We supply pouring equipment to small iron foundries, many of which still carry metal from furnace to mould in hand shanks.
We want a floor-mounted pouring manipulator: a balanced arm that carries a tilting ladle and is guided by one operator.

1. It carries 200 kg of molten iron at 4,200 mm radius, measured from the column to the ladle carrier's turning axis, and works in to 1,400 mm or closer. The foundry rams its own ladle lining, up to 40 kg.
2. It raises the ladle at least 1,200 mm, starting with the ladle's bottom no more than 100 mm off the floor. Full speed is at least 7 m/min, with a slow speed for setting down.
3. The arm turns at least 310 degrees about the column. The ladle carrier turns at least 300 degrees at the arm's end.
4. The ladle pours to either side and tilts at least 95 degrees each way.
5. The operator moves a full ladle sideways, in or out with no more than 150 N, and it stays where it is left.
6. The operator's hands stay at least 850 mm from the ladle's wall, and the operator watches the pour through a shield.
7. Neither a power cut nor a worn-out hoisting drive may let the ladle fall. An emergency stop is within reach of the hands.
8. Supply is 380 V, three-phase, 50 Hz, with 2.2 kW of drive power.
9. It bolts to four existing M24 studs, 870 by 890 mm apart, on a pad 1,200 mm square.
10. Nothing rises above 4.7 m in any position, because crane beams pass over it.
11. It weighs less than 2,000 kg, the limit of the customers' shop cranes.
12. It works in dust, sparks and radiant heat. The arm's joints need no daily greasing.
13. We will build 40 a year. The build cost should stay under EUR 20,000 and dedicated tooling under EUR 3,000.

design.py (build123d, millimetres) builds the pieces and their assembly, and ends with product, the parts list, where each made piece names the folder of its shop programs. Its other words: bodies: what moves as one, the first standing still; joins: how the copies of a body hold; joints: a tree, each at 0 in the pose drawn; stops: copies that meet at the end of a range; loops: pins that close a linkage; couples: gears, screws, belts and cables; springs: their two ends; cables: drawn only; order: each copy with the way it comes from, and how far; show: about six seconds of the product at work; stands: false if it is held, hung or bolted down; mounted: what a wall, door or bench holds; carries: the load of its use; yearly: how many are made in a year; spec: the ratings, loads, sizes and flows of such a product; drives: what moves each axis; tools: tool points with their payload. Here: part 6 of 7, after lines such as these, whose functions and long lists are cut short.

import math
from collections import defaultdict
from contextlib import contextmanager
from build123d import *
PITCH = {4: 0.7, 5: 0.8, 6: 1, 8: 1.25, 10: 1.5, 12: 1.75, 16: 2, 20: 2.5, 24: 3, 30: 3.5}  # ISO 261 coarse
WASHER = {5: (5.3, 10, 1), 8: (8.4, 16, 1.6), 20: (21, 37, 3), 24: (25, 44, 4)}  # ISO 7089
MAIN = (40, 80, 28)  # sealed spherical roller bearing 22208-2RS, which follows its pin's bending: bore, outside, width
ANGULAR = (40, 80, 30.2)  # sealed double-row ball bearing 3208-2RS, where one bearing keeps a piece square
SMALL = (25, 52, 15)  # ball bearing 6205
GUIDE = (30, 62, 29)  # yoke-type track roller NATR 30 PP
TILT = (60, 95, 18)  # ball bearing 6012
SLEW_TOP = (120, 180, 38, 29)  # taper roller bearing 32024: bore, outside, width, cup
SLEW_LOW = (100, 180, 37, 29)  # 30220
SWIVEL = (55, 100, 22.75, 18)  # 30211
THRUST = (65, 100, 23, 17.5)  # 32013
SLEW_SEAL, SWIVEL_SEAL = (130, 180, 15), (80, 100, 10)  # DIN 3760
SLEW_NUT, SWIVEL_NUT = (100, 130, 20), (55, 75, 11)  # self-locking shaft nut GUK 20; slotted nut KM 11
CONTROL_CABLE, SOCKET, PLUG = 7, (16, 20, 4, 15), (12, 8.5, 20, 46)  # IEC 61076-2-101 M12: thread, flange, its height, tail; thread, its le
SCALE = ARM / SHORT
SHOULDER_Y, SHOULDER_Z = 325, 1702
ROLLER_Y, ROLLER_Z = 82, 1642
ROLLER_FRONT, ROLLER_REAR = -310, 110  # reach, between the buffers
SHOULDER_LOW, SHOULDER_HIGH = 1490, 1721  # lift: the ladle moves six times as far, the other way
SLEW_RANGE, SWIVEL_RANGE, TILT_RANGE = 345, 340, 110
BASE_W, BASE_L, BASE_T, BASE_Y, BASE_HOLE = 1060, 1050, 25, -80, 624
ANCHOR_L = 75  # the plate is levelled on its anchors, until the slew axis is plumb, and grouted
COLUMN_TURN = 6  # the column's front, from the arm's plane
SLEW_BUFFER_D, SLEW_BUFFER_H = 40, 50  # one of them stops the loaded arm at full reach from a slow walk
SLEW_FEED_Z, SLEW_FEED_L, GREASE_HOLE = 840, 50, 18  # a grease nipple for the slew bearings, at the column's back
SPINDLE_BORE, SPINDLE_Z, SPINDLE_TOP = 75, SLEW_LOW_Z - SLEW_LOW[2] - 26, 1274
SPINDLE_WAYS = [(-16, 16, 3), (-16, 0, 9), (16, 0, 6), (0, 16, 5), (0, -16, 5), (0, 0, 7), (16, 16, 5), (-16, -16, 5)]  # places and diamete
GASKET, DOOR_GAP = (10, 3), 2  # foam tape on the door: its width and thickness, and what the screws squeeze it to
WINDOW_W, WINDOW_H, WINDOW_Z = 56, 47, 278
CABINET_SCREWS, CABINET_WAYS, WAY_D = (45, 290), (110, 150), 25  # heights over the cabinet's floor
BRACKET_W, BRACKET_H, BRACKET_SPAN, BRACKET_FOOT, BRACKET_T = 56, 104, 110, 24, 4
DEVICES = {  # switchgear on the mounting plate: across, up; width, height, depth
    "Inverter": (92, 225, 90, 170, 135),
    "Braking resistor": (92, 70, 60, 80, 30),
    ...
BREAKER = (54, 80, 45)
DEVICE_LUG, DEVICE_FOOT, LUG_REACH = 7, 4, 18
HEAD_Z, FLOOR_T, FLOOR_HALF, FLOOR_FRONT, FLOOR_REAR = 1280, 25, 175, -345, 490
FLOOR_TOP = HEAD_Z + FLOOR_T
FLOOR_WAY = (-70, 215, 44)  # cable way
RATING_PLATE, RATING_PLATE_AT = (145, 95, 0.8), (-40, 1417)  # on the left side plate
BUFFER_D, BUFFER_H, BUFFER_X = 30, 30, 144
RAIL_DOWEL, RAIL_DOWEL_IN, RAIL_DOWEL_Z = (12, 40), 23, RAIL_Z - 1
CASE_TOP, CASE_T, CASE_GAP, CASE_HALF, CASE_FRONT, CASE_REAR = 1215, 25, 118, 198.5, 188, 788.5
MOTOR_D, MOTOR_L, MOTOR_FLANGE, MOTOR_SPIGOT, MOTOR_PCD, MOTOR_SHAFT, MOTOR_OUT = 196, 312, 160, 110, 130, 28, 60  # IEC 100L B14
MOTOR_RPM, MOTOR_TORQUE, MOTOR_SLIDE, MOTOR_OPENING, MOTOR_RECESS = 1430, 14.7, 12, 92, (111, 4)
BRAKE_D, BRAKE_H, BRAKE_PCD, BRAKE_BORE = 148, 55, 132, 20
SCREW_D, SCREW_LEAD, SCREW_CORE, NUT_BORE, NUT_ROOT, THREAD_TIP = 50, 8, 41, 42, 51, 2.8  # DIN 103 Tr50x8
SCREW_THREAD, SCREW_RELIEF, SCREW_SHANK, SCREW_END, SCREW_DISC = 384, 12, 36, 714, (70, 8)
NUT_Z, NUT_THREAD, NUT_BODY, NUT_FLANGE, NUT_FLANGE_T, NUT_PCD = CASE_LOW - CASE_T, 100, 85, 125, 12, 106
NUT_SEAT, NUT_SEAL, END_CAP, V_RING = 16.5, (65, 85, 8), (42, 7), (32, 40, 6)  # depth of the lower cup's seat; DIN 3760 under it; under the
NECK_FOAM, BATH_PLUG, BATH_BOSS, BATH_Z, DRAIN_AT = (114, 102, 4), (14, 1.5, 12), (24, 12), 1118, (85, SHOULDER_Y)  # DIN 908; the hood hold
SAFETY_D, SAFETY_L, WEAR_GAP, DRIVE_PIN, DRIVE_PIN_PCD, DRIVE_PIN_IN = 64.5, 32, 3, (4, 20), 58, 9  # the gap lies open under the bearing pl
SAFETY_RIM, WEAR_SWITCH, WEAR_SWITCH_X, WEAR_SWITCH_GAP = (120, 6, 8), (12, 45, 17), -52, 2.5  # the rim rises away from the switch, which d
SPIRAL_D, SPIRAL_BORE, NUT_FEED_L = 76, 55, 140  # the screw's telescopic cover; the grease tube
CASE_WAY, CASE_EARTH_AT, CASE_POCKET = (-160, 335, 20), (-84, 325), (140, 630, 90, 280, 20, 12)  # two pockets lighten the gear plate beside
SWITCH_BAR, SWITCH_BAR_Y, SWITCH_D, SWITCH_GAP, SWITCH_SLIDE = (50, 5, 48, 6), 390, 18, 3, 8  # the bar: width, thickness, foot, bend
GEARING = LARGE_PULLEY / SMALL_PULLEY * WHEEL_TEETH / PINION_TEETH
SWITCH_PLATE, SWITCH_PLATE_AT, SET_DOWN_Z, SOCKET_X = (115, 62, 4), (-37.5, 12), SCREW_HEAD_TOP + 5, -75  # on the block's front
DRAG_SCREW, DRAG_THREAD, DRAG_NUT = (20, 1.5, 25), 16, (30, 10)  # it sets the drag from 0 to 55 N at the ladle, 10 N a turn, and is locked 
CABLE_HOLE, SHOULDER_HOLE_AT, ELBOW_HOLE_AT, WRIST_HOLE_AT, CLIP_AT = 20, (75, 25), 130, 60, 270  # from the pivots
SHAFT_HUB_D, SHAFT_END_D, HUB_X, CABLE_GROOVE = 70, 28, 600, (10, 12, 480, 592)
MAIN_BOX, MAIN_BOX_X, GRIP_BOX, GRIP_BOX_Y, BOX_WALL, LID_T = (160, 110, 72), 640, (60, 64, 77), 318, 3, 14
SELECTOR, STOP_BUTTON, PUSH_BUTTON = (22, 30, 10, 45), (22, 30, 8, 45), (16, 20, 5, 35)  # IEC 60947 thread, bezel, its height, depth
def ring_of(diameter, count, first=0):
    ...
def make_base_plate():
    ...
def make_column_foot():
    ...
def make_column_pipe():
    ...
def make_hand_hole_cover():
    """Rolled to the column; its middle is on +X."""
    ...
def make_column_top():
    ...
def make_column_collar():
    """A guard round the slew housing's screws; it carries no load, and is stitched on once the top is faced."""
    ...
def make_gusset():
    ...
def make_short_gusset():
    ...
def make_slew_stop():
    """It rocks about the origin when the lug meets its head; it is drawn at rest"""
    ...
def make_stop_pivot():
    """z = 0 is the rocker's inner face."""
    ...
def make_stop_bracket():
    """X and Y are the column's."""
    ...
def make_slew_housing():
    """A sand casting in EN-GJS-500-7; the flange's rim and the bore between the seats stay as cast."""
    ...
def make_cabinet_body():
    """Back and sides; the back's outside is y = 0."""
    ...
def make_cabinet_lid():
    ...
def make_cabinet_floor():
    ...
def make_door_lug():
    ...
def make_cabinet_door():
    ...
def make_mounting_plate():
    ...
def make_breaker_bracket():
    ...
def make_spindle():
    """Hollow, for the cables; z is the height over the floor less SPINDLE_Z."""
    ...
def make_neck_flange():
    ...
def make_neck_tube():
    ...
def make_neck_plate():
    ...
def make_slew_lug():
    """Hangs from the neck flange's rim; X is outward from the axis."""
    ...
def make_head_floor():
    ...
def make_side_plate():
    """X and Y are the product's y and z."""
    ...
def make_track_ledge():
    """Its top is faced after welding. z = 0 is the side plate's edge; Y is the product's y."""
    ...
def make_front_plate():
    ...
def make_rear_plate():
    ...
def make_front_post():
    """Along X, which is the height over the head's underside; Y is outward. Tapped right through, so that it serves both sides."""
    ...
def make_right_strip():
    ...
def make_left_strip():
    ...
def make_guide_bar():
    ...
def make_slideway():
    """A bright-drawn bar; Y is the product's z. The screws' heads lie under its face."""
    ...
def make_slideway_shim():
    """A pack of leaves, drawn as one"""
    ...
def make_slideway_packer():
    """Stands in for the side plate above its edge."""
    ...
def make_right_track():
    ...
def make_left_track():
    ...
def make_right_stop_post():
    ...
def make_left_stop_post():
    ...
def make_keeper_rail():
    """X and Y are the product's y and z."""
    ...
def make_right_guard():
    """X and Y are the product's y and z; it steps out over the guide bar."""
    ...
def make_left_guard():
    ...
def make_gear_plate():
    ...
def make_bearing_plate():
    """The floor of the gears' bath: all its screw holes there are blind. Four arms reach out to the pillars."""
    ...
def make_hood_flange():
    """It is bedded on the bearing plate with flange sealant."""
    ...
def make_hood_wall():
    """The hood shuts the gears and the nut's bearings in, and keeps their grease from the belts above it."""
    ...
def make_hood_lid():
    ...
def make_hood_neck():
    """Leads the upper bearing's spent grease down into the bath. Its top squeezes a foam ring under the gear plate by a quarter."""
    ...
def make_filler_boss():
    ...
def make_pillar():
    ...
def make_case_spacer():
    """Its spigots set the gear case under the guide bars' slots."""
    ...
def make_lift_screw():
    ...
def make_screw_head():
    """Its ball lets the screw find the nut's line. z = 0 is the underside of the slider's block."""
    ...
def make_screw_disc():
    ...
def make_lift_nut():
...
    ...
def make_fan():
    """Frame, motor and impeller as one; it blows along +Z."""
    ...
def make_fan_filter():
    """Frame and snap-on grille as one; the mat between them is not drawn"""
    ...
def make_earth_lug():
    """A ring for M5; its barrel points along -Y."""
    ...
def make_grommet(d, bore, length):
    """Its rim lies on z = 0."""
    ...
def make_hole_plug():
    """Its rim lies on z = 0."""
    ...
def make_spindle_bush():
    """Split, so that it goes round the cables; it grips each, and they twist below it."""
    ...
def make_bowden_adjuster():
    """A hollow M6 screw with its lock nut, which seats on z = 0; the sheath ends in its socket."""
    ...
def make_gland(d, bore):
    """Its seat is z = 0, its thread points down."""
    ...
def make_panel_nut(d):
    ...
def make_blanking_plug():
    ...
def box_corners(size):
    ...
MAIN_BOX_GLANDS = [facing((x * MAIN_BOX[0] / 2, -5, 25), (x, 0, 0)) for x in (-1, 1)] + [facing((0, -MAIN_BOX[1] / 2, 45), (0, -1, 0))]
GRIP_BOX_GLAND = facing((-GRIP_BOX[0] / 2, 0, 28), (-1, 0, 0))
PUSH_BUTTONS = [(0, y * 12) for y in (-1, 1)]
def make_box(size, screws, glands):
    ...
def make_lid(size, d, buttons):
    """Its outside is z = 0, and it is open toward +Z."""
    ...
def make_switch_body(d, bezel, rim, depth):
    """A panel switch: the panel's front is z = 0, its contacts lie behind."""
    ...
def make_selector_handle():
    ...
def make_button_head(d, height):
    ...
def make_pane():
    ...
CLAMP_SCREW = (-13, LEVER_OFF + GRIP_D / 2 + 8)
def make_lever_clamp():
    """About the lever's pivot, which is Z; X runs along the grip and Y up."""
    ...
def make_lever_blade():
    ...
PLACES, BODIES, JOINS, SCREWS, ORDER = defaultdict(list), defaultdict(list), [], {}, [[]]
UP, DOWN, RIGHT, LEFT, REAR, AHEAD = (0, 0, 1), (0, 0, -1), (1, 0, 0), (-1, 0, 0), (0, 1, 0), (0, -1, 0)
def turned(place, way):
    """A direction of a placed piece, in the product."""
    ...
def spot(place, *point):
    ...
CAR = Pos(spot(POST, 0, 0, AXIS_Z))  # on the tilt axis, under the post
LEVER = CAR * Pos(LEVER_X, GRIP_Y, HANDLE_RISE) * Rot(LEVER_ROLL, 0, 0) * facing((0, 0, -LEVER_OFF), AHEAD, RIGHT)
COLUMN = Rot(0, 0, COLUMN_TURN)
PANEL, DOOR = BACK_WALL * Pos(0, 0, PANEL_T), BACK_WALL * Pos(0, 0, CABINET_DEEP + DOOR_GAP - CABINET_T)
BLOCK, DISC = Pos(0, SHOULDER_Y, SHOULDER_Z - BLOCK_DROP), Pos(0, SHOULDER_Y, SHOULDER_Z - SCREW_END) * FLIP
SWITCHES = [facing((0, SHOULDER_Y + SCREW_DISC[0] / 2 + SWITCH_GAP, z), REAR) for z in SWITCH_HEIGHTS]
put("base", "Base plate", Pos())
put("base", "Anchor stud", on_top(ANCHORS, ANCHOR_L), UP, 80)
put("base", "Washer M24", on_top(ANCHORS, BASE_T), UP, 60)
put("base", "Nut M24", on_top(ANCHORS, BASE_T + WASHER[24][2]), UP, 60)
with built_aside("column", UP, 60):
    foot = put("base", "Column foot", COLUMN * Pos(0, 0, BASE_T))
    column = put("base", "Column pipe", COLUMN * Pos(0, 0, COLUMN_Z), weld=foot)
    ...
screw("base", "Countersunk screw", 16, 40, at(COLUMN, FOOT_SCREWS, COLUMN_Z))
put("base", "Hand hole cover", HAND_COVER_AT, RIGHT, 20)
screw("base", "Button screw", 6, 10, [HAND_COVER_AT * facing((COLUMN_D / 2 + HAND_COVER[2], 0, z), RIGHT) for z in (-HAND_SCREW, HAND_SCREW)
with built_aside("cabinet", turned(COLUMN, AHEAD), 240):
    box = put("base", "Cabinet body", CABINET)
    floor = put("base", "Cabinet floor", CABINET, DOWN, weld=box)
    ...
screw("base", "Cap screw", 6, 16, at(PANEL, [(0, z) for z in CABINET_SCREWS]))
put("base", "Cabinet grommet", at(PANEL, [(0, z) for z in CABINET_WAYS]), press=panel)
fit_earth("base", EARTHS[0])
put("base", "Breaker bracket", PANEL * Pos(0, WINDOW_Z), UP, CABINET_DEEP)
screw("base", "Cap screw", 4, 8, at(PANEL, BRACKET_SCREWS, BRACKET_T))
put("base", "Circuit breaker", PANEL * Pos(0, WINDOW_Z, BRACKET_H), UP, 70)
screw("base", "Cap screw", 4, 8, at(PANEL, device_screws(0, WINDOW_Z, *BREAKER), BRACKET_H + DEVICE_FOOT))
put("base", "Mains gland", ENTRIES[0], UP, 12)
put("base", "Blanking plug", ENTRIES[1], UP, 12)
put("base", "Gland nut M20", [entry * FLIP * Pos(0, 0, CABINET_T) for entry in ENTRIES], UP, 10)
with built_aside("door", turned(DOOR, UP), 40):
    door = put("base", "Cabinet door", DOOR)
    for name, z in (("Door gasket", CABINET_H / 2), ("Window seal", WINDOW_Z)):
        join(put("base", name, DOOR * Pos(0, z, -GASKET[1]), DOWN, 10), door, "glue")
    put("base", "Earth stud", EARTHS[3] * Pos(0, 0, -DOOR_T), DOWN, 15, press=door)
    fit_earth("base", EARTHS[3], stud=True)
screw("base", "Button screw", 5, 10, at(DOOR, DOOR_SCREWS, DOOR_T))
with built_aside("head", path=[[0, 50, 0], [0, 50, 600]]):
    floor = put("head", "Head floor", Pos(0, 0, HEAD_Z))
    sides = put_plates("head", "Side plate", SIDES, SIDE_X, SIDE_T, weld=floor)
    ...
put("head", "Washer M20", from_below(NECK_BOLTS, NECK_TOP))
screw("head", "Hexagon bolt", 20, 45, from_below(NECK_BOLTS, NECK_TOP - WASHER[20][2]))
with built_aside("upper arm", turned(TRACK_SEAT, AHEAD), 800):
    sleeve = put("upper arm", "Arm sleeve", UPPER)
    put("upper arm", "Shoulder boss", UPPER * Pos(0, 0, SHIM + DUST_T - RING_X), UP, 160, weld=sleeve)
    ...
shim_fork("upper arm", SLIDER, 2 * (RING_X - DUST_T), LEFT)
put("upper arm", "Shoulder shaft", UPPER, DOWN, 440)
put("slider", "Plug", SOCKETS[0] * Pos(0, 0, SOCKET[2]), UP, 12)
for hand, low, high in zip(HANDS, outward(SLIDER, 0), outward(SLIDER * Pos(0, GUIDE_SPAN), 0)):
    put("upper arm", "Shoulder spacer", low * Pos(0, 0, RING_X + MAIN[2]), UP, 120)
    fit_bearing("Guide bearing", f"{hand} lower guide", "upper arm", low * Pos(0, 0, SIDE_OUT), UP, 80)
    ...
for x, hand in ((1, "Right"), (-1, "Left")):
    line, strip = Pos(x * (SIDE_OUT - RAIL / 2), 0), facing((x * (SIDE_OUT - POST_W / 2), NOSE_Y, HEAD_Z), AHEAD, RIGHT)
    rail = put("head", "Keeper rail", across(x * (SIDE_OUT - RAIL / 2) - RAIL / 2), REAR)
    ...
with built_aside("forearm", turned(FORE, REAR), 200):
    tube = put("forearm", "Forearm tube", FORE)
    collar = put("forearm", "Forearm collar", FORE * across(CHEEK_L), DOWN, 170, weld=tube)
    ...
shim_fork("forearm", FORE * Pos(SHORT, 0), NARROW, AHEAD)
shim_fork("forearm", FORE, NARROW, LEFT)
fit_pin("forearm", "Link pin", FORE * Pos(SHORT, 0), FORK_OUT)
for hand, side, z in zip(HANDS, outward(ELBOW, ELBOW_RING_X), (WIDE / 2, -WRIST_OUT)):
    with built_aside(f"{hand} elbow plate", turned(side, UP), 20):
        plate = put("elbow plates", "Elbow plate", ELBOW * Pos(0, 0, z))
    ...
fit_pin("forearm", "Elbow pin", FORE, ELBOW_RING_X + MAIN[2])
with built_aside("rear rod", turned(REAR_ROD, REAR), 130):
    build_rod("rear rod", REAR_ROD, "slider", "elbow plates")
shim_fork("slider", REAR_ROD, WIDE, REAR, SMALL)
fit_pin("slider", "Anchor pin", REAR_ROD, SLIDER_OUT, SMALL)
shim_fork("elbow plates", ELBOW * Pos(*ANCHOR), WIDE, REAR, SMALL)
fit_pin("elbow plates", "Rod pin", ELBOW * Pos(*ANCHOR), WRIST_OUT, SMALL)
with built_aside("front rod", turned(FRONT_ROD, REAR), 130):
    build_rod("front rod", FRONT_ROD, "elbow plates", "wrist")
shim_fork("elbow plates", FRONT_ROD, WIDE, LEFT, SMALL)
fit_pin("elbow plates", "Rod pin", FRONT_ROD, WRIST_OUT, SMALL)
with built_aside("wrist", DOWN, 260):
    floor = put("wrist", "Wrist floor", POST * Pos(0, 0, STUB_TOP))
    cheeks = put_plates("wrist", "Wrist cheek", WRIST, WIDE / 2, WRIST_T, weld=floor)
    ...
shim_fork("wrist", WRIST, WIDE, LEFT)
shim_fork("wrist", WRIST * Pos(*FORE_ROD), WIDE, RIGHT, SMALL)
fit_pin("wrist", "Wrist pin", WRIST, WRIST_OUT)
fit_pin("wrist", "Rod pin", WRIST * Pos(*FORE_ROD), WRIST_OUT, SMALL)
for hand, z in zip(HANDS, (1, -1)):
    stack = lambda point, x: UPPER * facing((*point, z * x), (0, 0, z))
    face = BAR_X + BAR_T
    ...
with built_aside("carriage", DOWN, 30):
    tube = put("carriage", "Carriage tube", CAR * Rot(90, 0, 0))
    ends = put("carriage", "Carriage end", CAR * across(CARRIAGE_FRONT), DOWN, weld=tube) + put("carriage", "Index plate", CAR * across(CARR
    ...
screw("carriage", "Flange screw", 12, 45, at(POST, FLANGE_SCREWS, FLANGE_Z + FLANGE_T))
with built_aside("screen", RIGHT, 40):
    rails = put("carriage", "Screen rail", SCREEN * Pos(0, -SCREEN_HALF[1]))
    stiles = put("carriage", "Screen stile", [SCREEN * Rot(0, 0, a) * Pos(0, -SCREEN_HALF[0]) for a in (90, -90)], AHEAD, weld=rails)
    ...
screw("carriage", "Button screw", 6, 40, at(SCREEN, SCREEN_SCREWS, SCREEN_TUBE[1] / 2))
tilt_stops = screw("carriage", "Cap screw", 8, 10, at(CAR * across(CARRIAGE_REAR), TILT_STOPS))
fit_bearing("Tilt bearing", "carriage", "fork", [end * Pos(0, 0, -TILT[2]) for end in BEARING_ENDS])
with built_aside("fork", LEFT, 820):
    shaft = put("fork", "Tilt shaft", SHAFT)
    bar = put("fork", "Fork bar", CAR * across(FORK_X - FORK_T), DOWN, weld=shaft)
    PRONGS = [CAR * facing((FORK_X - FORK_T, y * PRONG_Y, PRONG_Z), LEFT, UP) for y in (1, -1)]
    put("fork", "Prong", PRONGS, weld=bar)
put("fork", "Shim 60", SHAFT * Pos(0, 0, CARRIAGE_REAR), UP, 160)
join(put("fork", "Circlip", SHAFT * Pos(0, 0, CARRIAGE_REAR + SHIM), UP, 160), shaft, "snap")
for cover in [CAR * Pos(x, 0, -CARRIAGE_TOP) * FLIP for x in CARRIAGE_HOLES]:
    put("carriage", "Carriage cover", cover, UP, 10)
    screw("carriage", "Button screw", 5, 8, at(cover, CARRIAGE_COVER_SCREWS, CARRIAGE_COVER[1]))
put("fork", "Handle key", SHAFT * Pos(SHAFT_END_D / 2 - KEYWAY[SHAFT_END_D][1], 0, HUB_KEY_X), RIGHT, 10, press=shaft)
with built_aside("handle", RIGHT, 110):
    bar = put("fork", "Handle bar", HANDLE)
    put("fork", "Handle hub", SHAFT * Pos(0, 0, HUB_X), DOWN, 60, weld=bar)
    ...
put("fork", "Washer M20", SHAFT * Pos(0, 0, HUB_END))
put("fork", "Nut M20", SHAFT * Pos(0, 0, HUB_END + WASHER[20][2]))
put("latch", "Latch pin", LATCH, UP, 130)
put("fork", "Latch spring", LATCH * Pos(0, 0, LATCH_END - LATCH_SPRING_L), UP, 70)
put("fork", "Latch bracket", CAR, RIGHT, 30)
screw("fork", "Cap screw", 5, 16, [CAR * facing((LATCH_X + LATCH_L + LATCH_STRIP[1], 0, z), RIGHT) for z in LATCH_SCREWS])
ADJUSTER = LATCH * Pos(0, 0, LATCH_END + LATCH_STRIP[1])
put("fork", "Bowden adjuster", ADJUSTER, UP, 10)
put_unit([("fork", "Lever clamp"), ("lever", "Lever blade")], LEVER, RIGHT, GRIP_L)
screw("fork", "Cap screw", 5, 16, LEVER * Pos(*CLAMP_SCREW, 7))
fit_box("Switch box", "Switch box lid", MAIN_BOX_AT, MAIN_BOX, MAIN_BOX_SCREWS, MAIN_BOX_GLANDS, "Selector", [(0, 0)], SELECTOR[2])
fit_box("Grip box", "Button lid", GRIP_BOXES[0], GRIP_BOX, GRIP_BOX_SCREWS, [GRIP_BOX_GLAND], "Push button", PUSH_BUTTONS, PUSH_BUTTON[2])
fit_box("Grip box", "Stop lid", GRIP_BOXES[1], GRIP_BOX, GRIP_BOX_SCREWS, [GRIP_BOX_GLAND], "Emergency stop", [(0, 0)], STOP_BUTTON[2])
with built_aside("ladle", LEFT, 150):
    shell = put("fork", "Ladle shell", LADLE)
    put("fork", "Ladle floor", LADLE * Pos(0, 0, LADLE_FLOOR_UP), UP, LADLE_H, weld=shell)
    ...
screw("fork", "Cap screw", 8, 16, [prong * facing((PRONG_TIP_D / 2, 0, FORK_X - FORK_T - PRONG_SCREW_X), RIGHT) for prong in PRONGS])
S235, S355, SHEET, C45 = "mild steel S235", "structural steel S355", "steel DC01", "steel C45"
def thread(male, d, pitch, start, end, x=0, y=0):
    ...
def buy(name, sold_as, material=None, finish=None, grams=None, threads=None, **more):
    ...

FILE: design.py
for name, parts, sold_as, grams in (
        ("Pivot bearing", ("outer ring", "inner ring"), "sealed spherical roller bearing 22208-2RS, 40 x 80 x 28, greased for life", (370, 200)),
        ("Angular bearing", ("outer ring", "inner ring"), "sealed double-row angular contact ball bearing 3208-2RS, 40 x 80 x 30.2, greased for life", (380, 200)),
        ("Guide bearing", ("outer ring", "inner ring"), "yoke-type needle track roller NATR 30 PP, 30 x 62 x 29", (370, 110)),
        ("Tilt bearing", ("outer ring", "inner ring"), "ball bearing 6012-2Z, 60 x 95 x 18, with high-temperature grease", (280, 150)),
        ("Upper slew bearing", ("cup", "cone"), "tapered roller bearing 32024 (120/180/38)", (1100, 2200)),
        ("Lower slew bearing", ("cup", "cone"), "tapered roller bearing 30220 (100/180/37)", (1200, 2500)),
        ("Thrust bearing", ("cup", "cone"), "tapered roller bearing 32013 (65/100/23)", (210, 420)),
        ("Swivel bearing", ("cup", "cone"), "tapered roller bearing 30211 (55/100/22.75)", (231, 469))):
    for part, weight in zip(parts, grams):
        buy(f"{name} {part}", sold_as, "bearing steel 100Cr6", "ground steel", weight)
buy("Slew seal", "rotary shaft seal 130 x 180 x 15, type A, NBR", "rubber NBR", "black rubber", 190)
buy("Swivel seal", "rotary shaft seal 80 x 100 x 10, type A, FKM", "rubber FKM", "black rubber", 45)
buy("Nut seal", "rotary shaft seal {} x {} x {}, type A, NBR".format(*NUT_SEAL), "rubber NBR", "black rubber", 30)
buy("End cap", "sealing end cap {} x {}, NBR on steel".format(*END_CAP), "rubber NBR", "black rubber", 12)
buy("V-ring", f"V-ring VA {V_RING[0]}, NBR", "rubber NBR", "black rubber", 3)
buy("Neck foam", "self-adhesive sealing ring {} x {} x {}, closed-cell NBR foam".format(*NECK_FOAM), "foam", "black foam", 1)
buy("Bath plug", "screw plug DIN 908 M{} x {}, with captive NBR seal".format(*BATH_PLUG), "steel", "zinc steel", 20, [thread(True, *BATH_PLUG[:2], 0, -BATH_PLUG[2])])
buy("Slew lock nut", "self-locking shaft nut GUK 20, M100 x 2", "steel", "steel", 700, [thread(False, SLEW_NUT[0], 2, 0, SLEW_NUT[2])])
buy("Swivel lock nut", "slotted shaft nut KM 11, M55 x 2", "steel", "steel", 150, [thread(False, SWIVEL_NUT[0], 2, 0, SWIVEL_NUT[2])])
buy("Tab washer", "tab washer MB 11, DIN 5406", "mild steel", "steel", 20)
buy("Nilos ring", "Nilos ring 30220 AV", "mild steel", "zinc steel", 70, flexible=True)
buy("Drive pin", "slotted spring pin {} x {}, ISO 8752".format(*DRIVE_PIN), "spring steel", "blackened steel", 1.3)
buy("Screw cover", "telescopic spiral spring cover for a 50 screw, 50 to 350 long, 40 N", "spring steel", "blackened steel", 900)
for name, length in (("Short grease tube", SLEW_FEED_L), ("Long grease tube", NUT_FEED_L)):
    buy(name, f"grease nipple extension M6 x 1, {length} long", "steel", "zinc steel", 0.45 * length, [thread(True, 6, 1, 0, -5.5), thread(False, 6, 1, length, length - 7)])
buy("Socket", "panel socket M12, 12 poles, A-coded, M16 x 1.5, moulded on its cable, IP67", "brass", "nickel", 22,
    [thread(True, SOCKET[0], 1.5, 0, -SOCKET[3]), thread(False, PLUG[0], 1, SOCKET[2], SOCKET[2] - PLUG[1] - 0.5)])
buy("Plug", "cable plug M12, 12 poles, A-coded, IP67", "PA6", "black plastic", 25, [thread(True, PLUG[0], 1, 0, -PLUG[1])])
buy("Cable clip", "P-clip 7 x 12, rubber-lined", "mild steel", "zinc steel", 6)
buy("Door gasket", "self-adhesive sealing tape {} x {}, closed-cell EPDM foam".format(*GASKET), "foam", "black foam", 8)
buy("Window seal", "self-adhesive sealing tape {} x {}, closed-cell EPDM foam".format(*GASKET), "foam", "black foam", 2)
buy("Rating plate", "self-adhesive rating plate {} x {} x {}".format(*RATING_PLATE), "aluminium", "black paint", 30)
buy("Grease nipple", "grease nipple DIN 71412 A, M6 x 1", "steel", "zinc steel", 3, [thread(True, 6, 1, 0, -5.5)])
buy("Rubber buffer", "polyurethane buffer 30 x 30, 90 Shore A, stud M8 x 10", "rubber", "black rubber", 35, [thread(True, 8, PITCH[8], 0, -10)])
buy("Slew buffer", f"polyurethane buffer {SLEW_BUFFER_D} x {SLEW_BUFFER_H}, 90 Shore A, stud M8 x 10", "rubber", "black rubber", 95, [thread(True, 8, PITCH[8], 0, -10)])
buy("V-belt", "V link belt SPZ, polyurethane links, joined to 785 long", "rubber", "black rubber", 60, flexible=True)
MOTOR_NAME, BRAKE_NAME = "three-phase motor 2.2 kW, 380 V 5 A, 1430 rpm, frame 100L, flange B14, with thermal switch", "spring-applied brake 32 N m, 24 V 40 W, bore 20, with flange"

buy("Motor housing", MOTOR_NAME, "aluminium", "#2c4f7c paint", 18480, [thread(False, 8, PITCH[8], 0, 16, x, y) for x, y in ring_of(MOTOR_PCD, 4, 45)]
    + [{**thread(False, 20, 1.5, 0, 0), "from": spot(MOTOR_ENTRY, 0, 0, 0), "to": spot(MOTOR_ENTRY, 0, 0, -12)}])
buy("Motor cowl", MOTOR_NAME, "mild steel", "zinc steel", 630)
buy("Motor rotor", MOTOR_NAME, C45, "steel", 1890)
buy("Brake body", BRAKE_NAME, S235, "zinc steel", 4400)
buy("Brake rotor", BRAKE_NAME, "steel hub, aluminium disc with linings", "black linings", 415)
buy("Limit switch", "inductive proximity switch M18 x 1, 24 V, PNP normally closed, senses steel at 5 mm", "brass", "nickel", 60, [thread(True, SWITCH_D, 1, 0, 52)])
buy("Switch nut", "thin nut M18 x 1, brass, as sold with a sensor", "brass", "nickel", 7, [thread(False, SWITCH_D, 1, 0, 4)])
buy("Wear switch", "inductive proximity switch M12 x 1, 24 V, PNP normally open, factor 1: senses bronze at 4 mm", "brass", "nickel", 30, [thread(True, WEAR_SWITCH[0], 1, 0, WEAR_SWITCH[1])])
buy("Wear switch nut", "thin nut M12 x 1, brass, as sold with a sensor", "brass", "nickel", 4, [thread(False, WEAR_SWITCH[0], 1, 0, 4)])
for name, sold_as, finish, grams in (
        ("Circuit breaker", "circuit breaker, 3 poles, 400 V, C16, with screw-fixing clips", "white plastic", 380),
        ("Contactor", "contactor, 3 poles, 400 V 12 A, coil 24 V DC", "grey plastic", 480),
        ("Safety relay", "safety relay 24 V DC, two channels with cross-fault detection, monitored reset, 3 NO 6 A", "yellow plastic", 200),
        ("Inverter", "frequency inverter 400 V 2.2 kW 5.6 A, with safe torque off, torque limit, brake chopper, motor overload trip and relay output", "dark grey plastic", 1600),
        ("Braking resistor", "braking resistor 250 ohm 200 W, with thermal cut-out", "aluminium", 300),
        ("Brake relay", "relay 24 V DC 6 A, with varistor", "grey plastic", 110),
        ("Control supply", "power supply 400 V to 24 V DC 2.5 A, fused", "aluminium", 300),
        ("Terminal block", "terminal block, 22 ways with earth, 500 V 24 A", "grey plastic", 180)):
    buy(name, sold_as, "aluminium" if finish == "aluminium" else "PA6 V0", finish, grams)
buy("Mains gland", "nylon gland M20 x 1.5 for 10 to 13 mm cable", "PA6", "black plastic", 13, [thread(True, 20, 1.5, 0, -9)])
buy("Motor gland", "nylon gland M20 x 1.5 for 6 to 10 mm cable", "PA6", "black plastic", 13, [thread(True, 20, 1.5, 0, -9)])
buy("Gland M12", "nylon gland M12 x 1.5 for 4 to 7 mm cable", "PA6", "white plastic", 4, [thread(True, 12, 1.5, 0, -9)])
buy("Blanking plug", "blanking plug M20 x 1.5, nylon, IP68", "PA6", "black plastic", 4, [thread(True, 20, 1.5, 0, -9)])
for name, d, pitch in (("Gland nut", 20, 1.5), ("Gland nut", 16, 1.5), ("Gland nut", 12, 1.5), ("Panel nut", 22, 1.5), ("Panel nut", 16, 1)):
    buy(f"{name} M{d}", f"thin lock nut M{d} x {pitch}, nylon", "PA6", "grey plastic", 1, [thread(False, d, pitch, 0, 3)])
for box, lids, size, grams in (("Switch box", ["Switch box lid"], MAIN_BOX, 230), ("Grip box", ["Button lid", "Stop lid"], GRIP_BOX, 70)):
    sold_as = "control box {} x {} x {}, polycarbonate, IP65, drilled".format(*size)
    buy(box, sold_as, "PC", "#9aa0a0 plastic", grams, [thread(False, 4, PITCH[4], size[2] - LID_T, size[2] - LID_T - 12, x, y) for x, y in box_corners(size)])
    for lid in lids:
        buy(lid, "lid of " + sold_as, "PC", "#9aa0a0 plastic", grams / 2)
for name, size, sold_as, colour in (("Selector", SELECTOR, "selector switch 22 mm, slow / off / fast, 24 V 3 A", "black"),
                                    ("Emergency stop", STOP_BUTTON, "emergency stop button 22 mm, latching, 2 NC, 24 V 3 A", "red"),
                                    ("Push button", PUSH_BUTTON, "push button 16 mm, hold to run, 1 NO 1 NC, 24 V 3 A", "black")):
    buy(f"{name} body", sold_as, "PA6", "black plastic", 2 * size[0], [thread(True, size[0], 1.5 if size[0] > 16 else 1, 0, -12)])
    buy(f"{name} head", sold_as, "PA6", f"{colour} plastic", 6)
buy("Pane", "tempered glass pane 562 x 377 x 5, six holes", "glass", "clear", 2700)
buy("Bowden adjuster", "cable adjuster M6 with lock nut, for 5 mm sheath", "steel", "zinc steel", 8, [thread(True, 6, PITCH[6], 0, -6)])
buy("Lever clamp", "brake lever for a 30 mm bar, with Bowden cable", "aluminium", "black paint", 90, [thread(False, 5, PITCH[5], -1, -7, *CLAMP_SCREW)])
buy("Lever blade", "brake lever for a 30 mm bar, with Bowden cable", "aluminium", "black paint", 45)


def copies(name, piece):
    return [place * piece for place in PLACES[name]]


if __name__ == "__main__":
    assembly = Compound(children=[
        *copies("Base plate", make_base_plate()),  # Base plate
        *copies("Anchor stud", make_round(24, ANCHOR_L, -ANCHOR_L)),  # Anchor stud
        *copies("Washer M24", make_washer(24)),  # Washer M24
        *copies("Nut M24", make_nut(24)),  # Nut M24
        *copies("Column foot", make_column_foot()),  # Column foot
        *copies("Column pipe", make_column_pipe()),  # Column pipe
        *copies("Gusset", make_gusset()),  # Gusset
        *copies("Short gusset", make_short_gusset()),  # Short gusset
        *copies("Column top", make_column_top()),  # Column top
        *copies("Column collar", make_column_collar()),  # Column collar
        *copies("Stop pivot", make_stop_pivot()),  # Stop pivot
        *copies("Stop bracket", make_stop_bracket()),  # Stop bracket
        *copies("Slew buffer", make_buffer(SLEW_BUFFER_D, SLEW_BUFFER_H)),  # Slew buffer
        *copies("Slew stop", make_slew_stop()),  # Slew stop
        *copies("Slew housing", make_slew_housing()),  # Slew housing
        *copies("Cap screw M12x50", make_cap_screw(12, 50)),  # Cap screw M12x50
        *copies("Short grease tube", make_grease_tube(SLEW_FEED_L)),  # Short grease tube
        *copies("Upper slew bearing cup", make_cup(SLEW_TOP)),  # Upper slew bearing cup
        *copies("Lower slew bearing cup", make_cup(SLEW_LOW)),  # Lower slew bearing cup
        *copies("Upper slew bearing cone", make_cone(SLEW_TOP)),  # Upper slew bearing cone
        *copies("Slew seal", make_seal(SLEW_SEAL)),  # Slew seal
        *copies("Spindle", make_spindle()),  # Spindle
        *copies("Neck flange", make_neck_flange()),  # Neck flange
        *copies("Neck tube", make_neck_tube()),  # Neck tube
        *copies("Neck plate", make_neck_plate()),  # Neck plate
        *copies("Slew lug", make_slew_lug()),  # Slew lug
        *copies("Key hole plug", make_hole_plug()),  # Key hole plug
        *copies("Lower slew bearing cone", make_cone(SLEW_LOW)),  # Lower slew bearing cone
        *copies("Nilos ring", make_nilos_ring()),  # Nilos ring
        *copies("Slew lock nut", make_lock_nut(SLEW_NUT)),  # Slew lock nut
        *copies("Spindle bush", make_spindle_bush()),  # Spindle bush
        *copies("Countersunk screw M16x40", make_sunk_screw(16, 40)),  # Countersunk screw M16x40
        *copies("Hand hole cover", make_hand_hole_cover()),  # Hand hole cover
        *copies("Button screw M6x10", make_button_screw(6, 10)),  # Button screw M6x10
        *copies("Cabinet body", make_cabinet_body()),  # Cabinet body
        *copies("Cabinet floor", make_cabinet_floor()),  # Cabinet floor
        *copies("Cabinet lid", make_cabinet_lid()),  # Cabinet lid
        *copies("Door lug", make_door_lug()),  # Door lug
        *copies("Mounting plate", make_mounting_plate()),  # Mounting plate
        *copies("Earth stud", make_round(5, 12)),  # Earth stud
        *copies("Lock washer", make_washer(5)),  # Lock washer
        *copies("Earth lug", make_earth_lug()),  # Earth lug
        *copies("Washer M5", make_washer(5)),  # Washer M5
        *copies("Nut M5", make_nut(5)),  # Nut M5
        *copies("Fan", make_fan()),  # Fan
        *copies("Fan filter", make_fan_filter()),  # Fan filter
        *copies("Button screw M4x40", make_button_screw(4, 40)),  # Button screw M4x40
        *copies("Fan nut", make_fan_nut()),  # Fan nut
        *copies("Button screw M4x16", make_button_screw(4, 16)),  # Button screw M4x16
        *copies("Cap screw M6x16", make_cap_screw(6, 16)),  # Cap screw M6x16
        *copies("Cabinet grommet", make_grommet(WAY_D, 21, 16)),  # Cabinet grommet
        *copies("Earth screw M5x8", make_cap_screw(5, 8)),  # Earth screw M5x8
        *copies("Inverter", make_device(*DEVICES["Inverter"][2:])),  # Inverter
        *copies("Cap screw M4x8", make_cap_screw(4, 8)),  # Cap screw M4x8
        *copies("Braking resistor", make_device(*DEVICES["Braking resistor"][2:])),  # Braking resistor
        *copies("Contactor", make_device(*DEVICES["Contactor"][2:])),  # Contactor
        *copies("Safety relay", make_device(*DEVICES["Safety relay"][2:])),  # Safety relay
        *copies("Brake relay", make_device(*DEVICES["Brake relay"][2:])),  # Brake relay
        *copies("Control supply", make_device(*DEVICES["Control supply"][2:])),  # Control supply
        *copies("Terminal block", make_device(*DEVICES["Terminal block"][2:])),  # Terminal block
        *copies("Breaker bracket", make_breaker_bracket()),  # Breaker bracket
        *copies("Circuit breaker", make_breaker()),  # Circuit breaker
        *copies("Mains gland", make_gland(20, 12)),  # Mains gland
        *copies("Blanking plug", make_blanking_plug()),  # Blanking plug
        *copies("Gland nut M20", make_panel_nut(20)),  # Gland nut M20
        *copies("Cabinet door", make_cabinet_door()),  # Cabinet door
        *copies("Door gasket", make_door_gasket()),  # Door gasket
        *copies("Window seal", make_window_seal()),  # Window seal
        *copies("Button screw M5x8", make_button_screw(5, 8)),  # Button screw M5x8
        *copies("Head floor", make_head_floor()),  # Head floor
        *copies("Side plate", make_side_plate()),  # Side plate
        *copies("Front plate", make_front_plate()),  # Front plate
        *copies("Rear plate", make_rear_plate()),  # Rear plate
        *copies("Track ledge", make_track_ledge()),  # Track ledge
        *copies("Front post", make_front_post()),  # Front post
        *copies("Guide bar", make_guide_bar()),  # Guide bar
        *copies("Right stop post", make_right_stop_post()),  # Right stop post
        *copies("Left stop post", make_left_stop_post()),  # Left stop post
        *copies("Floor grommet", make_grommet(FLOOR_WAY[2], 38, 27)),  # Floor grommet
        *copies("Rating plate", make_rating_plate()),  # Rating plate
        *copies("Right track", make_right_track()),  # Right track
        *copies("Cap screw M6x20", make_cap_screw(6, 20)),  # Cap screw M6x20
        *copies("Rubber buffer", make_buffer(BUFFER_D, BUFFER_H)),  # Rubber buffer
        *copies("Left track", make_left_track()),  # Left track
        *copies("Slideway packer", make_slideway_packer()),  # Slideway packer
        *copies("Slideway shim", make_slideway_shim()),  # Slideway shim
        *copies("Slideway", make_slideway()),  # Slideway
        *copies("Countersunk screw M6x20", make_sunk_screw(6, 20)),  # Countersunk screw M6x20
        *copies("Countersunk screw M6x35", make_sunk_screw(6, 35)),  # Countersunk screw M6x35
        *copies("Slider block", make_slider_block()),  # Slider block
        *copies("Switch plate", make_switch_plate()),  # Switch plate
        *copies("Slider shoe", make_slider_shoe()),  # Slider shoe
        *copies("Socket", make_socket()),  # Socket
        *copies("Gland nut M16", make_panel_nut(16)),  # Gland nut M16
        *copies("Plug", make_plug()),  # Plug
        *copies("Slider cheek", make_slider_cheek()),  # Slider cheek
        *copies("Shoulder ring", make_shoulder_ring()),  # Shoulder ring
        *copies("Shim 14", make_shim(14)),  # Shim 14
        *copies("Anchor boss", make_anchor_boss()),  # Anchor boss
        *copies("Pivot bearing outer ring", make_outer_ring(MAIN)),  # Pivot bearing outer ring
        *copies("Pivot bearing inner ring", make_inner_ring(MAIN)),  # Pivot bearing inner ring
        *copies("Bearing plate", make_bearing_plate()),  # Bearing plate
        *copies("End cap", make_end_cap()),  # End cap
        *copies("Nut seal", make_seal(NUT_SEAL)),  # Nut seal
        *copies("Bath plug", make_bath_plug()),  # Bath plug
        *copies("Case grommet", make_grommet(CASE_WAY[2], 14, 27)),  # Case grommet
        *copies("Switch bar", make_switch_bar()),  # Switch bar
        *copies("Limit switch", make_limit_switch()),  # Limit switch
        *copies("Switch nut", make_thin_nut(SWITCH_D, 24, 4)),  # Switch nut
        *copies("Pillar", make_pillar()),  # Pillar
        *copies("Cap screw M12x45", make_cap_screw(12, 45)),  # Cap screw M12x45
        *copies("Shim 80", make_shim(80)),  # Shim 80
        *copies("Shim 42", make_shim(42)),  # Shim 42
        *copies("Thrust bearing cup", make_cup(THRUST)),  # Thrust bearing cup
        *copies("Lift nut", make_lift_nut()),  # Lift nut
        *copies("Gear wheel", make_gear_wheel()),  # Gear wheel
        *copies("Cap screw M8x40", make_cap_screw(8, 40)),  # Cap screw M8x40
        *copies("Thrust bearing cone", make_cone(THRUST)),  # Thrust bearing cone
        *copies("Safety nut", make_safety_nut()),  # Safety nut
        *copies("Drive pin", make_drive_pin()),  # Drive pin
        *copies("Wear bracket", make_wear_bracket()),  # Wear bracket
        *copies("Wear switch", make_wear_switch()),  # Wear switch
        *copies("Wear switch nut", make_thin_nut(WEAR_SWITCH[0], WEAR_SWITCH[2], 4)),  # Wear switch nut
        *copies("Countershaft", make_countershaft()),  # Countershaft
        *copies("V-ring", make_v_ring()),  # V-ring
        *copies("Hood flange", make_hood_flange()),  # Hood flange
        *copies("Hood wall", make_hood_wall()),  # Hood wall
        *copies("Hood lid", make_hood_lid()),  # Hood lid
        *copies("Hood neck", make_hood_neck()),  # Hood neck
        *copies("Filler boss", make_filler_boss()),  # Filler boss
        *copies("Pulley key", make_key(MOTOR_SHAFT, 25)),  # Pulley key
        *copies("Large pulley", make_large_pulley()),  # Large pulley
        *copies("Pulley spacer", make_pulley_spacer()),  # Pulley spacer
        *copies("Small bearing outer ring", make_outer_ring(SMALL)),  # Small bearing outer ring
        *copies("Small bearing inner ring", make_inner_ring(SMALL)),  # Small bearing inner ring
        *copies("Gear plate", make_gear_plate()),  # Gear plate
        *copies("Neck foam", make_neck_foam()),  # Neck foam
        *copies("Motor housing", make_motor_housing()),  # Motor housing
        *copies("Motor cowl", make_motor_cowl()),  # Motor cowl
        *copies("Motor rotor", make_motor_rotor()),  # Motor rotor
        *copies("Motor gland", make_gland(20, 9.4)),  # Motor gland
        *copies("Motor pulley", make_motor_pulley()),  # Motor pulley
        *copies("Set screw M8x12", make_set_screw(8, 12)),  # Set screw M8x12
        *copies("Washer M8", make_washer(8)),  # Washer M8
        *copies("V-belt", make_belt()),  # V-belt
        *copies("Brake key", make_key(BRAKE_BORE, 25)),  # Brake key
        *copies("Brake body", make_brake_body()),  # Brake body
        *copies("Brake rotor", make_brake_rotor()),  # Brake rotor
        *copies("Cap screw M6x65", make_cap_screw(6, 65)),  # Cap screw M6x65
        *copies("Case spacer", make_case_spacer()),  # Case spacer
        *copies("Nut cap", make_nut_cap()),  # Nut cap
        *copies("Cap screw M5x12", make_cap_screw(5, 12)),  # Cap screw M5x12
        *copies("Long grease tube", make_grease_tube(NUT_FEED_L)),  # Long grease tube
        *copies("Screw cover", make_screw_cover()),  # Screw cover
        *copies("Lift screw", make_lift_screw()),  # Lift screw
        *copies("Screw key", make_key(SCREW_SHANK, 32)),  # Screw key
        *copies("Screw disc", make_screw_disc()),  # Screw disc
        *copies("Hexagon bolt M12x30", make_hex_bolt(12, 30)),  # Hexagon bolt M12x30
        *copies("Cap screw M16x120", make_cap_screw(16, 120)),  # Cap screw M16x120
        *copies("Screw head", make_screw_head()),  # Screw head
        *copies("Nut M30", make_nut(30)),  # Nut M30
        *copies("Drive pan", make_drive_pan()),  # Drive pan
        *copies("Bay wall", make_bay_wall()),  # Bay wall
        *copies("Clinch nut", make_clinch_nut()),  # Clinch nut
        *copies("Right front cover", make_right_front_cover()),  # Right front cover
        *copies("Left front cover", make_left_front_cover()),  # Left front cover
        *copies("Rear cover", make_rear_cover()),  # Rear cover
        *copies("Button screw M5x10", make_button_screw(5, 10)),  # Button screw M5x10
        *copies("Washer M20", make_washer(20)),  # Washer M20
        *copies("Hexagon bolt M20x45", make_hex_bolt(20, 45)),  # Hexagon bolt M20x45
        *copies("Arm sleeve", make_arm_sleeve()),  # Arm sleeve
        *copies("Shoulder boss", make_shoulder_boss()),  # Shoulder boss
        *copies("Link shaft", make_link_shaft()),  # Link shaft
        *copies("Cross pin", make_cross_pin()),  # Cross pin
        *copies("Cross pin gusset", make_cross_pin_gusset()),  # Cross pin gusset
        *copies("Step plate", make_step_plate()),  # Step plate
        *copies("Splice plate", make_splice_plate()),  # Splice plate
        *copies("Upper arm tube", make_upper_arm_tube()),  # Upper arm tube
        *copies("Narrow boss", make_narrow_boss()),  # Narrow boss
        *copies("Elbow strap", make_elbow_strap()),  # Elbow strap
        *copies("Narrow spacer", make_narrow_spacer()),  # Narrow spacer
        *copies("Dust cap", make_dust_cap()),  # Dust cap
        *copies("Grease nipple", make_grease_nipple()),  # Grease nipple
        *copies("Arm grommet", make_grommet(CABLE_HOLE, 14, 7)),  # Arm grommet
        *copies("Short link", make_short_link()),  # Short link
        *copies("Drag screw", make_set_screw(DRAG_SCREW[0], DRAG_SCREW[2])),  # Drag screw
        *copies("Drag nut", make_thin_nut(DRAG_SCREW[0], *DRAG_NUT)),  # Drag nut
        *copies("Drag spring", make_drag_spring()),  # Drag spring
        *copies("Drag plug", make_drag_plug()),  # Drag plug
        *copies("Angular bearing outer ring", make_outer_ring(ANGULAR)),  # Angular bearing outer ring
        *copies("Angular bearing inner ring", make_inner_ring(ANGULAR)),  # Angular bearing inner ring
        *copies("Bore circlip", make_bore_circlip()),  # Bore circlip
        *copies("Pin cap", make_pin_cap()),  # Pin cap
        *copies("Countersunk screw M10x25", make_sunk_screw(10, 25)),  # Countersunk screw M10x25
        *copies("Link spacer", make_link_spacer()),  # Link spacer
        *copies("Lower link tube", make_lower_link_tube()),  # Lower link tube
        *copies("Roller spacer", make_roller_spacer()),  # Roller spacer
        *copies("Track roller", make_track_roller()),  # Track roller
        *copies("Roller shaft", make_roller_shaft()),  # Roller shaft
        *copies("Shoulder shaft", make_shoulder_shaft()),  # Shoulder shaft
        *copies("Shim 40", make_shim(40)),  # Shim 40
        *copies("Shoulder spacer", make_shoulder_spacer()),  # Shoulder spacer
        *copies("Guide bearing outer ring", make_outer_ring(GUIDE)),  # Guide bearing outer ring
        *copies("Guide bearing inner ring", make_inner_ring(GUIDE)),  # Guide bearing inner ring
        *copies("Lower guide spacer", make_lower_guide_spacer()),  # Lower guide spacer
        *copies("Guide pin", make_guide_pin()),  # Guide pin
        *copies("Upper guide spacer", make_upper_guide_spacer()),  # Upper guide spacer
        *copies("Nut M20", make_nut(20)),  # Nut M20
        *copies("Keeper rail", make_keeper_rail()),  # Keeper rail
        *copies("Cap screw M10x50", make_cap_screw(10, 50)),  # Cap screw M10x50
        *copies("Rail dowel", make_round(*RAIL_DOWEL)),  # Rail dowel
        *copies("Right strip", make_right_strip()),  # Right strip
        *copies("Cap screw M8x25", make_cap_screw(8, 25)),  # Cap screw M8x25
        *copies("Right guard", make_right_guard()),  # Right guard
        *copies("Button screw M6x12", make_button_screw(6, 12)),  # Button screw M6x12
        *copies("Left strip", make_left_strip()),  # Left strip
        *copies("Left guard", make_left_guard()),  # Left guard
        *copies("Forearm tube", make_forearm_tube()),  # Forearm tube
        *copies("Forearm collar", make_forearm_collar()),  # Forearm collar
        *copies("Forearm bulkhead", make_forearm_bulkhead()),  # Forearm bulkhead
        *copies("Forearm cheek", make_forearm_cheek()),  # Forearm cheek
        *copies("Forearm back", make_forearm_back()),  # Forearm back
        *copies("Wide boss", make_wide_boss()),  # Wide boss
        *copies("Wrist strap", make_wrist_strap()),  # Wrist strap
        *copies("Wide spacer", make_wide_spacer()),  # Wide spacer
        *copies("Cable clip", make_cable_clip()),  # Cable clip
        *copies("Button screw M5x6", make_button_screw(5, 6)),  # Button screw M5x6
        *copies("Link pin", make_link_pin()),  # Link pin
        *copies("Elbow plate", make_elbow_plate()),  # Elbow plate
        *copies("Bearing ring", make_bearing_ring()),  # Bearing ring
        *copies("Ring cover", make_ring_cover()),  # Ring cover
        *copies("Elbow pin", make_elbow_pin()),  # Elbow pin
        *copies("Rod tube", make_rod_tube()),  # Rod tube
        *copies("Rod boss", make_rod_boss()),  # Rod boss
        *copies("Rod spacer", make_rod_spacer()),  # Rod spacer

        *copies("Rod dust cap", make_rod_dust_cap()),  # Rod dust cap
        *copies("Anchor pin", make_anchor_pin()),  # Anchor pin
        *copies("Shim 25", make_shim(25)),  # Shim 25
        *copies("Rod pin cap", make_rod_pin_cap()),  # Rod pin cap
        *copies("Countersunk screw M8x20", make_sunk_screw(8, 20)),  # Countersunk screw M8x20
        *copies("Rod pin", make_rod_pin()),  # Rod pin
        *copies("Wrist floor", make_wrist_floor()),  # Wrist floor
        *copies("Wrist cheek", make_wrist_cheek()),  # Wrist cheek
        *copies("Wrist web", make_wrist_web()),  # Wrist web
        *copies("Swivel housing", make_swivel_housing()),  # Swivel housing
        *copies("Swivel bearing cup", make_cup(SWIVEL)),  # Swivel bearing cup
        *copies("Swivel bearing cone", make_cone(SWIVEL)),  # Swivel bearing cone
        *copies("Swivel seal", make_seal(SWIVEL_SEAL)),  # Swivel seal
        *copies("Swivel spindle", make_swivel_spindle()),  # Swivel spindle
        *copies("Swivel flange", make_swivel_flange()),  # Swivel flange
        *copies("Stop dowel", make_stop_dowel()),  # Stop dowel
        *copies("Tab washer", make_tab_washer()),  # Tab washer
        *copies("Swivel lock nut", make_lock_nut(SWIVEL_NUT)),  # Swivel lock nut
        *copies("Swivel cover", make_swivel_cover()),  # Swivel cover
        *copies("Wrist pin", make_wrist_pin()),  # Wrist pin
        *copies("Weight bar", make_weight_bar()),  # Weight bar
        *copies("Weight axle", make_weight_axle()),  # Weight axle
        *copies("Bar rib", make_bar_rib()),  # Bar rib
        *copies("Large washer", make_large_washer()),  # Large washer
        *copies("Hexagon bolt M16x30", make_hex_bolt(16, 30)),  # Hexagon bolt M16x30
        *copies("Counterweight", make_counterweight()),  # Counterweight
        *copies("Large trim disc", make_large_trim_disc()),  # Large trim disc
        *copies("Small trim disc", make_small_trim_disc()),  # Small trim disc
        *copies("Carriage tube", make_carriage_tube()),  # Carriage tube
        *copies("Carriage end", make_carriage_end()),  # Carriage end
        *copies("Index plate", make_index_plate()),  # Index plate
        *copies("Tilt housing", make_tilt_housing()),  # Tilt housing
        *copies("Post", make_post()),  # Post
        *copies("Post flange", make_post_flange()),  # Post flange
        *copies("Carriage rib", make_carriage_rib()),  # Carriage rib
        *copies("Stay", make_stay()),  # Stay
        *copies("Screen seat", make_screen_seat()),  # Screen seat
        *copies("Flange screw M12x45", make_cap_screw(12, 45)),  # Flange screw M12x45
        *copies("Screen rail", make_screen_rail()),  # Screen rail
        *copies("Screen stile", make_screen_stile()),  # Screen stile
        *copies("Rail bush", make_rail_bush()),  # Rail bush
        *copies("Pane tab", make_pane_tab()),  # Pane tab
        *copies("Nylon washer", make_washer(5)),  # Nylon washer
        *copies("Pane", make_pane()),  # Pane
        *copies("Button screw M5x12", make_button_screw(5, 12)),  # Button screw M5x12
        *copies("Button screw M6x40", make_button_screw(6, 40)),  # Button screw M6x40
        *copies("Cap screw M8x10", make_cap_screw(8, 10)),  # Cap screw M8x10
        *copies("Tilt bearing outer ring", make_outer_ring(TILT)),  # Tilt bearing outer ring
        *copies("Tilt bearing inner ring", make_inner_ring(TILT)),  # Tilt bearing inner ring
        *copies("Tilt shaft", make_tilt_shaft()),  # Tilt shaft
        *copies("Fork bar", make_fork_bar()),  # Fork bar
        *copies("Prong", make_prong()),  # Prong
        *copies("Shim 60", make_shim(60)),  # Shim 60
        *copies("Circlip", make_circlip()),  # Circlip
        *copies("Carriage cover", make_carriage_cover()),  # Carriage cover
        *copies("Handle key", make_key(SHAFT_END_D, 50)),  # Handle key
        *copies("Handle bar", make_handle_bar()),  # Handle bar
        *copies("Handle hub", make_handle_hub()),  # Handle hub
        *copies("Handle upright", make_handle_upright()),  # Handle upright
        *copies("Handle arm", make_handle_arm()),  # Handle arm
        *copies("Handle cap", make_handle_cap()),  # Handle cap
        *copies("Grip", make_grip()),  # Grip
        *copies("Crossbar", make_crossbar()),  # Crossbar
        *copies("Box tab", make_box_tab()),  # Box tab
        *copies("Latch block", make_latch_block()),  # Latch block
        *copies("Latch guide", make_latch_guide()),  # Latch guide
        *copies("Latch pin", make_latch_pin()),  # Latch pin
        *copies("Latch spring", make_latch_spring()),  # Latch spring
        *copies("Latch bracket", make_latch_bracket()),  # Latch bracket
        *copies("Cap screw M5x16", make_cap_screw(5, 16)),  # Cap screw M5x16
        *copies("Bowden adjuster", make_bowden_adjuster()),  # Bowden adjuster
        *copies("Lever clamp", make_lever_clamp()),  # Lever clamp
        *copies("Lever blade", make_lever_blade()),  # Lever blade
        *copies("Switch box", make_box(MAIN_BOX, MAIN_BOX_SCREWS, MAIN_BOX_GLANDS)),  # Switch box
        *copies("Gland M12", make_gland(12, 7.2)),  # Gland M12
        *copies("Gland nut M12", make_panel_nut(12)),  # Gland nut M12
        *copies("Switch box lid", make_lid(MAIN_BOX, SELECTOR[0], [(0, 0)])),  # Switch box lid
        *copies("Selector body", make_switch_body(*SELECTOR)),  # Selector body
        *copies("Selector head", make_selector_handle()),  # Selector head
        *copies("Panel nut M22", make_panel_nut(22)),  # Panel nut M22
        *copies("Cap screw M4x20", make_cap_screw(4, 20)),  # Cap screw M4x20
        *copies("Grip box", make_box(GRIP_BOX, GRIP_BOX_SCREWS, [GRIP_BOX_GLAND])),  # Grip box
        *copies("Button lid", make_lid(GRIP_BOX, PUSH_BUTTON[0], PUSH_BUTTONS)),  # Button lid
        *copies("Push button body", make_switch_body(*PUSH_BUTTON)),  # Push button body
        *copies("Push button head", make_button_head(14, 6)),  # Push button head
        *copies("Panel nut M16", make_panel_nut(16)),  # Panel nut M16
        *copies("Stop lid", make_lid(GRIP_BOX, STOP_BUTTON[0], [(0, 0)])),  # Stop lid
        *copies("Emergency stop body", make_switch_body(*STOP_BUTTON)),  # Emergency stop body
        *copies("Emergency stop head", make_button_head(40, 18)),  # Emergency stop head
        *copies("Ladle shell", make_ladle_shell()),  # Ladle shell
        *copies("Ladle floor", make_ladle_floor()),  # Ladle floor
        *copies("Ladle band", make_ladle_band()),  # Ladle band
        *copies("Ladle lip", make_ladle_lip()),  # Ladle lip
        *copies("Ladle lug", make_ladle_lug()),  # Ladle lug
        *copies("Ladle sleeve", make_ladle_sleeve()),  # Ladle sleeve
        *copies("Slotted sleeve", make_slotted_sleeve()),  # Slotted sleeve
        *copies("Cap screw M8x16", make_cap_screw(8, 16)),  # Cap screw M8x16
    ])


# ================================================================ the product
def hinge(name, on, moves, place, axis=RIGHT, **more):
    return {"name": name, "type": "hinge", "on": on, "moves": moves, "at": spot(place, 0, 0, 0), "axis": list(axis), **more}


def slide(name, on, moves, place, axis, ends, **more):
    return {"name": name, "type": "slide", "on": on, "moves": moves, "at": spot(place, 0, 0, 0), "axis": list(axis), "range": ends, **more}


def loop(first, second, place):
    return {"between": [first, second], "at": spot(place, 0, 0, 0), "axis": list(RIGHT)}


SLEW = [COLUMN_TURN - SLEW_RANGE / 2, COLUMN_TURN + SLEW_RANGE / 2]
LIFT = [SHOULDER_Z - SHOULDER_HIGH, SHOULDER_Z - SHOULDER_LOW]
REACH = [ROLLER_Y - ROLLER_REAR, ROLLER_Y - ROLLER_FRONT]
LIFT_SPEED = MOTOR_RPM / GEARING * SCREW_LEAD / 60  # mm/s at the slider: 8 m/min at the ladle
LIFT_FORCE = MOTOR_TORQUE * GEARING * 2 * math.pi / SCREW_LEAD * 1000 * 0.32  # N, at the efficiency of belts, gears and screw together
LIFT_LOAD = (2000 + 400) * (SCALE - 1) + 7100  # N at the slider: the metal, the lining, and the unbalanced weight of wrist, carriage and ladle


def via(body, frame, *points):
    """Points (x, y, z, direction) of a cable's way, given in a frame on that body."""
    return [[body, spot(frame, x, y, z), turned(frame, way)] for x, y, z, way in points]


def cable(d, *stretches, finish="black rubber"):
    return {"d": d, "finish": finish, "through": [point for stretch in stretches for point in stretch]}


def terminal(name, side, off, way):
    """Where a cable meets a device's upper (1) or lower (-1) terminals."""
    x, z, _, height, depth = DEVICES.get(name, (0, WINDOW_Z, *BREAKER))
    return x + off, z + side * height / 2, depth - 20 + BRACKET_H * (name not in DEVICES), way


def up_the_column(way, off, k):
    """From the cabinet, through one of the column's two holes, up the hollow spindle; it twists between the hole and the spindle's bush."""
    x, y, _ = SPINDLE_WAYS[k]
    return (via("base", PANEL, (off[0], CABINET_WAYS[way] + off[1], 8, DOWN), (off[0], CABINET_WAYS[way] + off[1], -30, DOWN))
            + via("base", COLUMN, (x, y, SPINDLE_Z - 110, UP)) + via("head", COLUMN, (x, y, SPINDLE_TOP - 30, UP), (x, y, HEAD_Z + 10, UP)))


def under_the_floor(x, y, z):
    """Over the head's floor, down its cable way and back along the gear plate."""
    return via("head", Pos(), (FLOOR_WAY[0] / 2 + x, 110, FLOOR_TOP + 65 - y, (-0.3, 1, 0)), (FLOOR_WAY[0] + x, FLOOR_WAY[1] + y, FLOOR_TOP + 5, DOWN),
               (FLOOR_WAY[0] + x, FLOOR_WAY[1] + y, HEAD_Z, DOWN), (FLOOR_WAY[0] + x - 8, FLOOR_WAY[1] + 65, z, (-0.2, 1, 0)))


def down_the_case(x, y):
    """Through the gear plate's cable way, and down between the bearing plate's arms."""
    x, y = CASE_WAY[0] + x, CASE_WAY[1] + y
    return via("head", Pos(), (x + 30, y - 22, CASE_TOP + 36, (-1, 0.6, 0)), (x, y, CASE_TOP + 4, DOWN), (x, y, CASE_TOP - CASE_T - 6, DOWN), (x, y, NUT_Z - 3, DOWN))


def to_limit_switch(k):
    tail = spot(SWITCHES[k], 0, 0, 62)[1:]
    return down_the_case(7 * k - 3.5, 2) + via("head", Pos(), (-60, tail[0] + 45, tail[1] + 8, RIGHT), (0, *tail, AHEAD))


def to_the_slider(x):
    """A free quarter turn over the spindle, which rises and falls with the slider."""
    return via("head", Pos(), (x / 2, 30, HEAD_Z + 110, (0, 0.6, 1))) + via("slider", BLOCK, (x, -165, SET_DOWN_Z - 22, (0, 1, 0.6)))


# Mains: 380 V, three phases and earth, 4 x 2.5 mm2, 16 A, through the gland to the terminal block, on to the breaker; earth by a wire each to a screw or stud of its own
#   on the mounting plate, the cabinet's floor, the door and, past the slew bearings, the gear plate. The cable ends on the base plate; it runs on to the works' fused isolator
# Power rail, 380 V 6 A (9 A peak): breaker > contactor > inverter > motor, 4 x 1 mm2 with earth, and a pair for its thermal switch; the inverter's chopper feeds the braking resistor.
# Control rail, 24 V DC 2.5 A, from the control supply behind the breaker, shared out on the terminal block:
#   brake, 1.7 A: the inverter's relay output switches the brake relay; 2 x 1 mm2;
#   cabinet fan, 0.1 A: from the terminal block;
#   upper and lower limit switch, and the set-down switch on the slider: to three inverter inputs, each bars its own direction; 3 x 0.34 mm2 each.
#     The inverter's torque limit backs up the set-down switch;
#   wear switch at the safety nut: to a fourth inverter input, 3 x 0.34 mm2. When it drops out, or its cable breaks, raising is barred: the ladle can only be set down;
#   raise and lower buttons and the speed selector: to three inverter inputs, by the control cable, 12 x 0.25 mm2, silicone, 180 C, inside carriage, post and arms,
#     in three lengths with plugs at the slider and the wrist;
#   emergency stop: its two openers go by four cores of their own to the safety relay, whose test pulses find a short to 24 V or between them. The relay drops the contactor,
#     the inverter's safe torque off and the brake relay: the motor is cut and the brake closes. It watches the contactor, and is reset by turning the selector to off.
LUG_BARREL = (0, -LUG_REACH, WASHER[5][2] + 2.4, REAR)
LYING, GLAND_END, PLUG_END, SHAFT_CORE = BASE_T + 5.5, 16.6, SOCKET[2] + PLUG[3], TILT[0] / 2 - CABLE_GROOVE[1] + 5
BOWDEN = (via("fork", LEVER, (-30, -34, 0, LEFT))
          + via("fork", CAR, (600, 380, 140, (0, -1, -0.8)), (640, 250, 20, (0.8, -1, -0.6)), (700, 170, -8, (0.5, -1, 0)), (740, 70, -14, (1, -0.6, 0)), (830, 35, -28, (1, -0.1, -0.2)),
                (935, 20, -78, DOWN), (870, 10, -122, LEFT))
          + via("fork", ADJUSTER, (0, 0, 24, DOWN), (0, 0, 10, DOWN)))
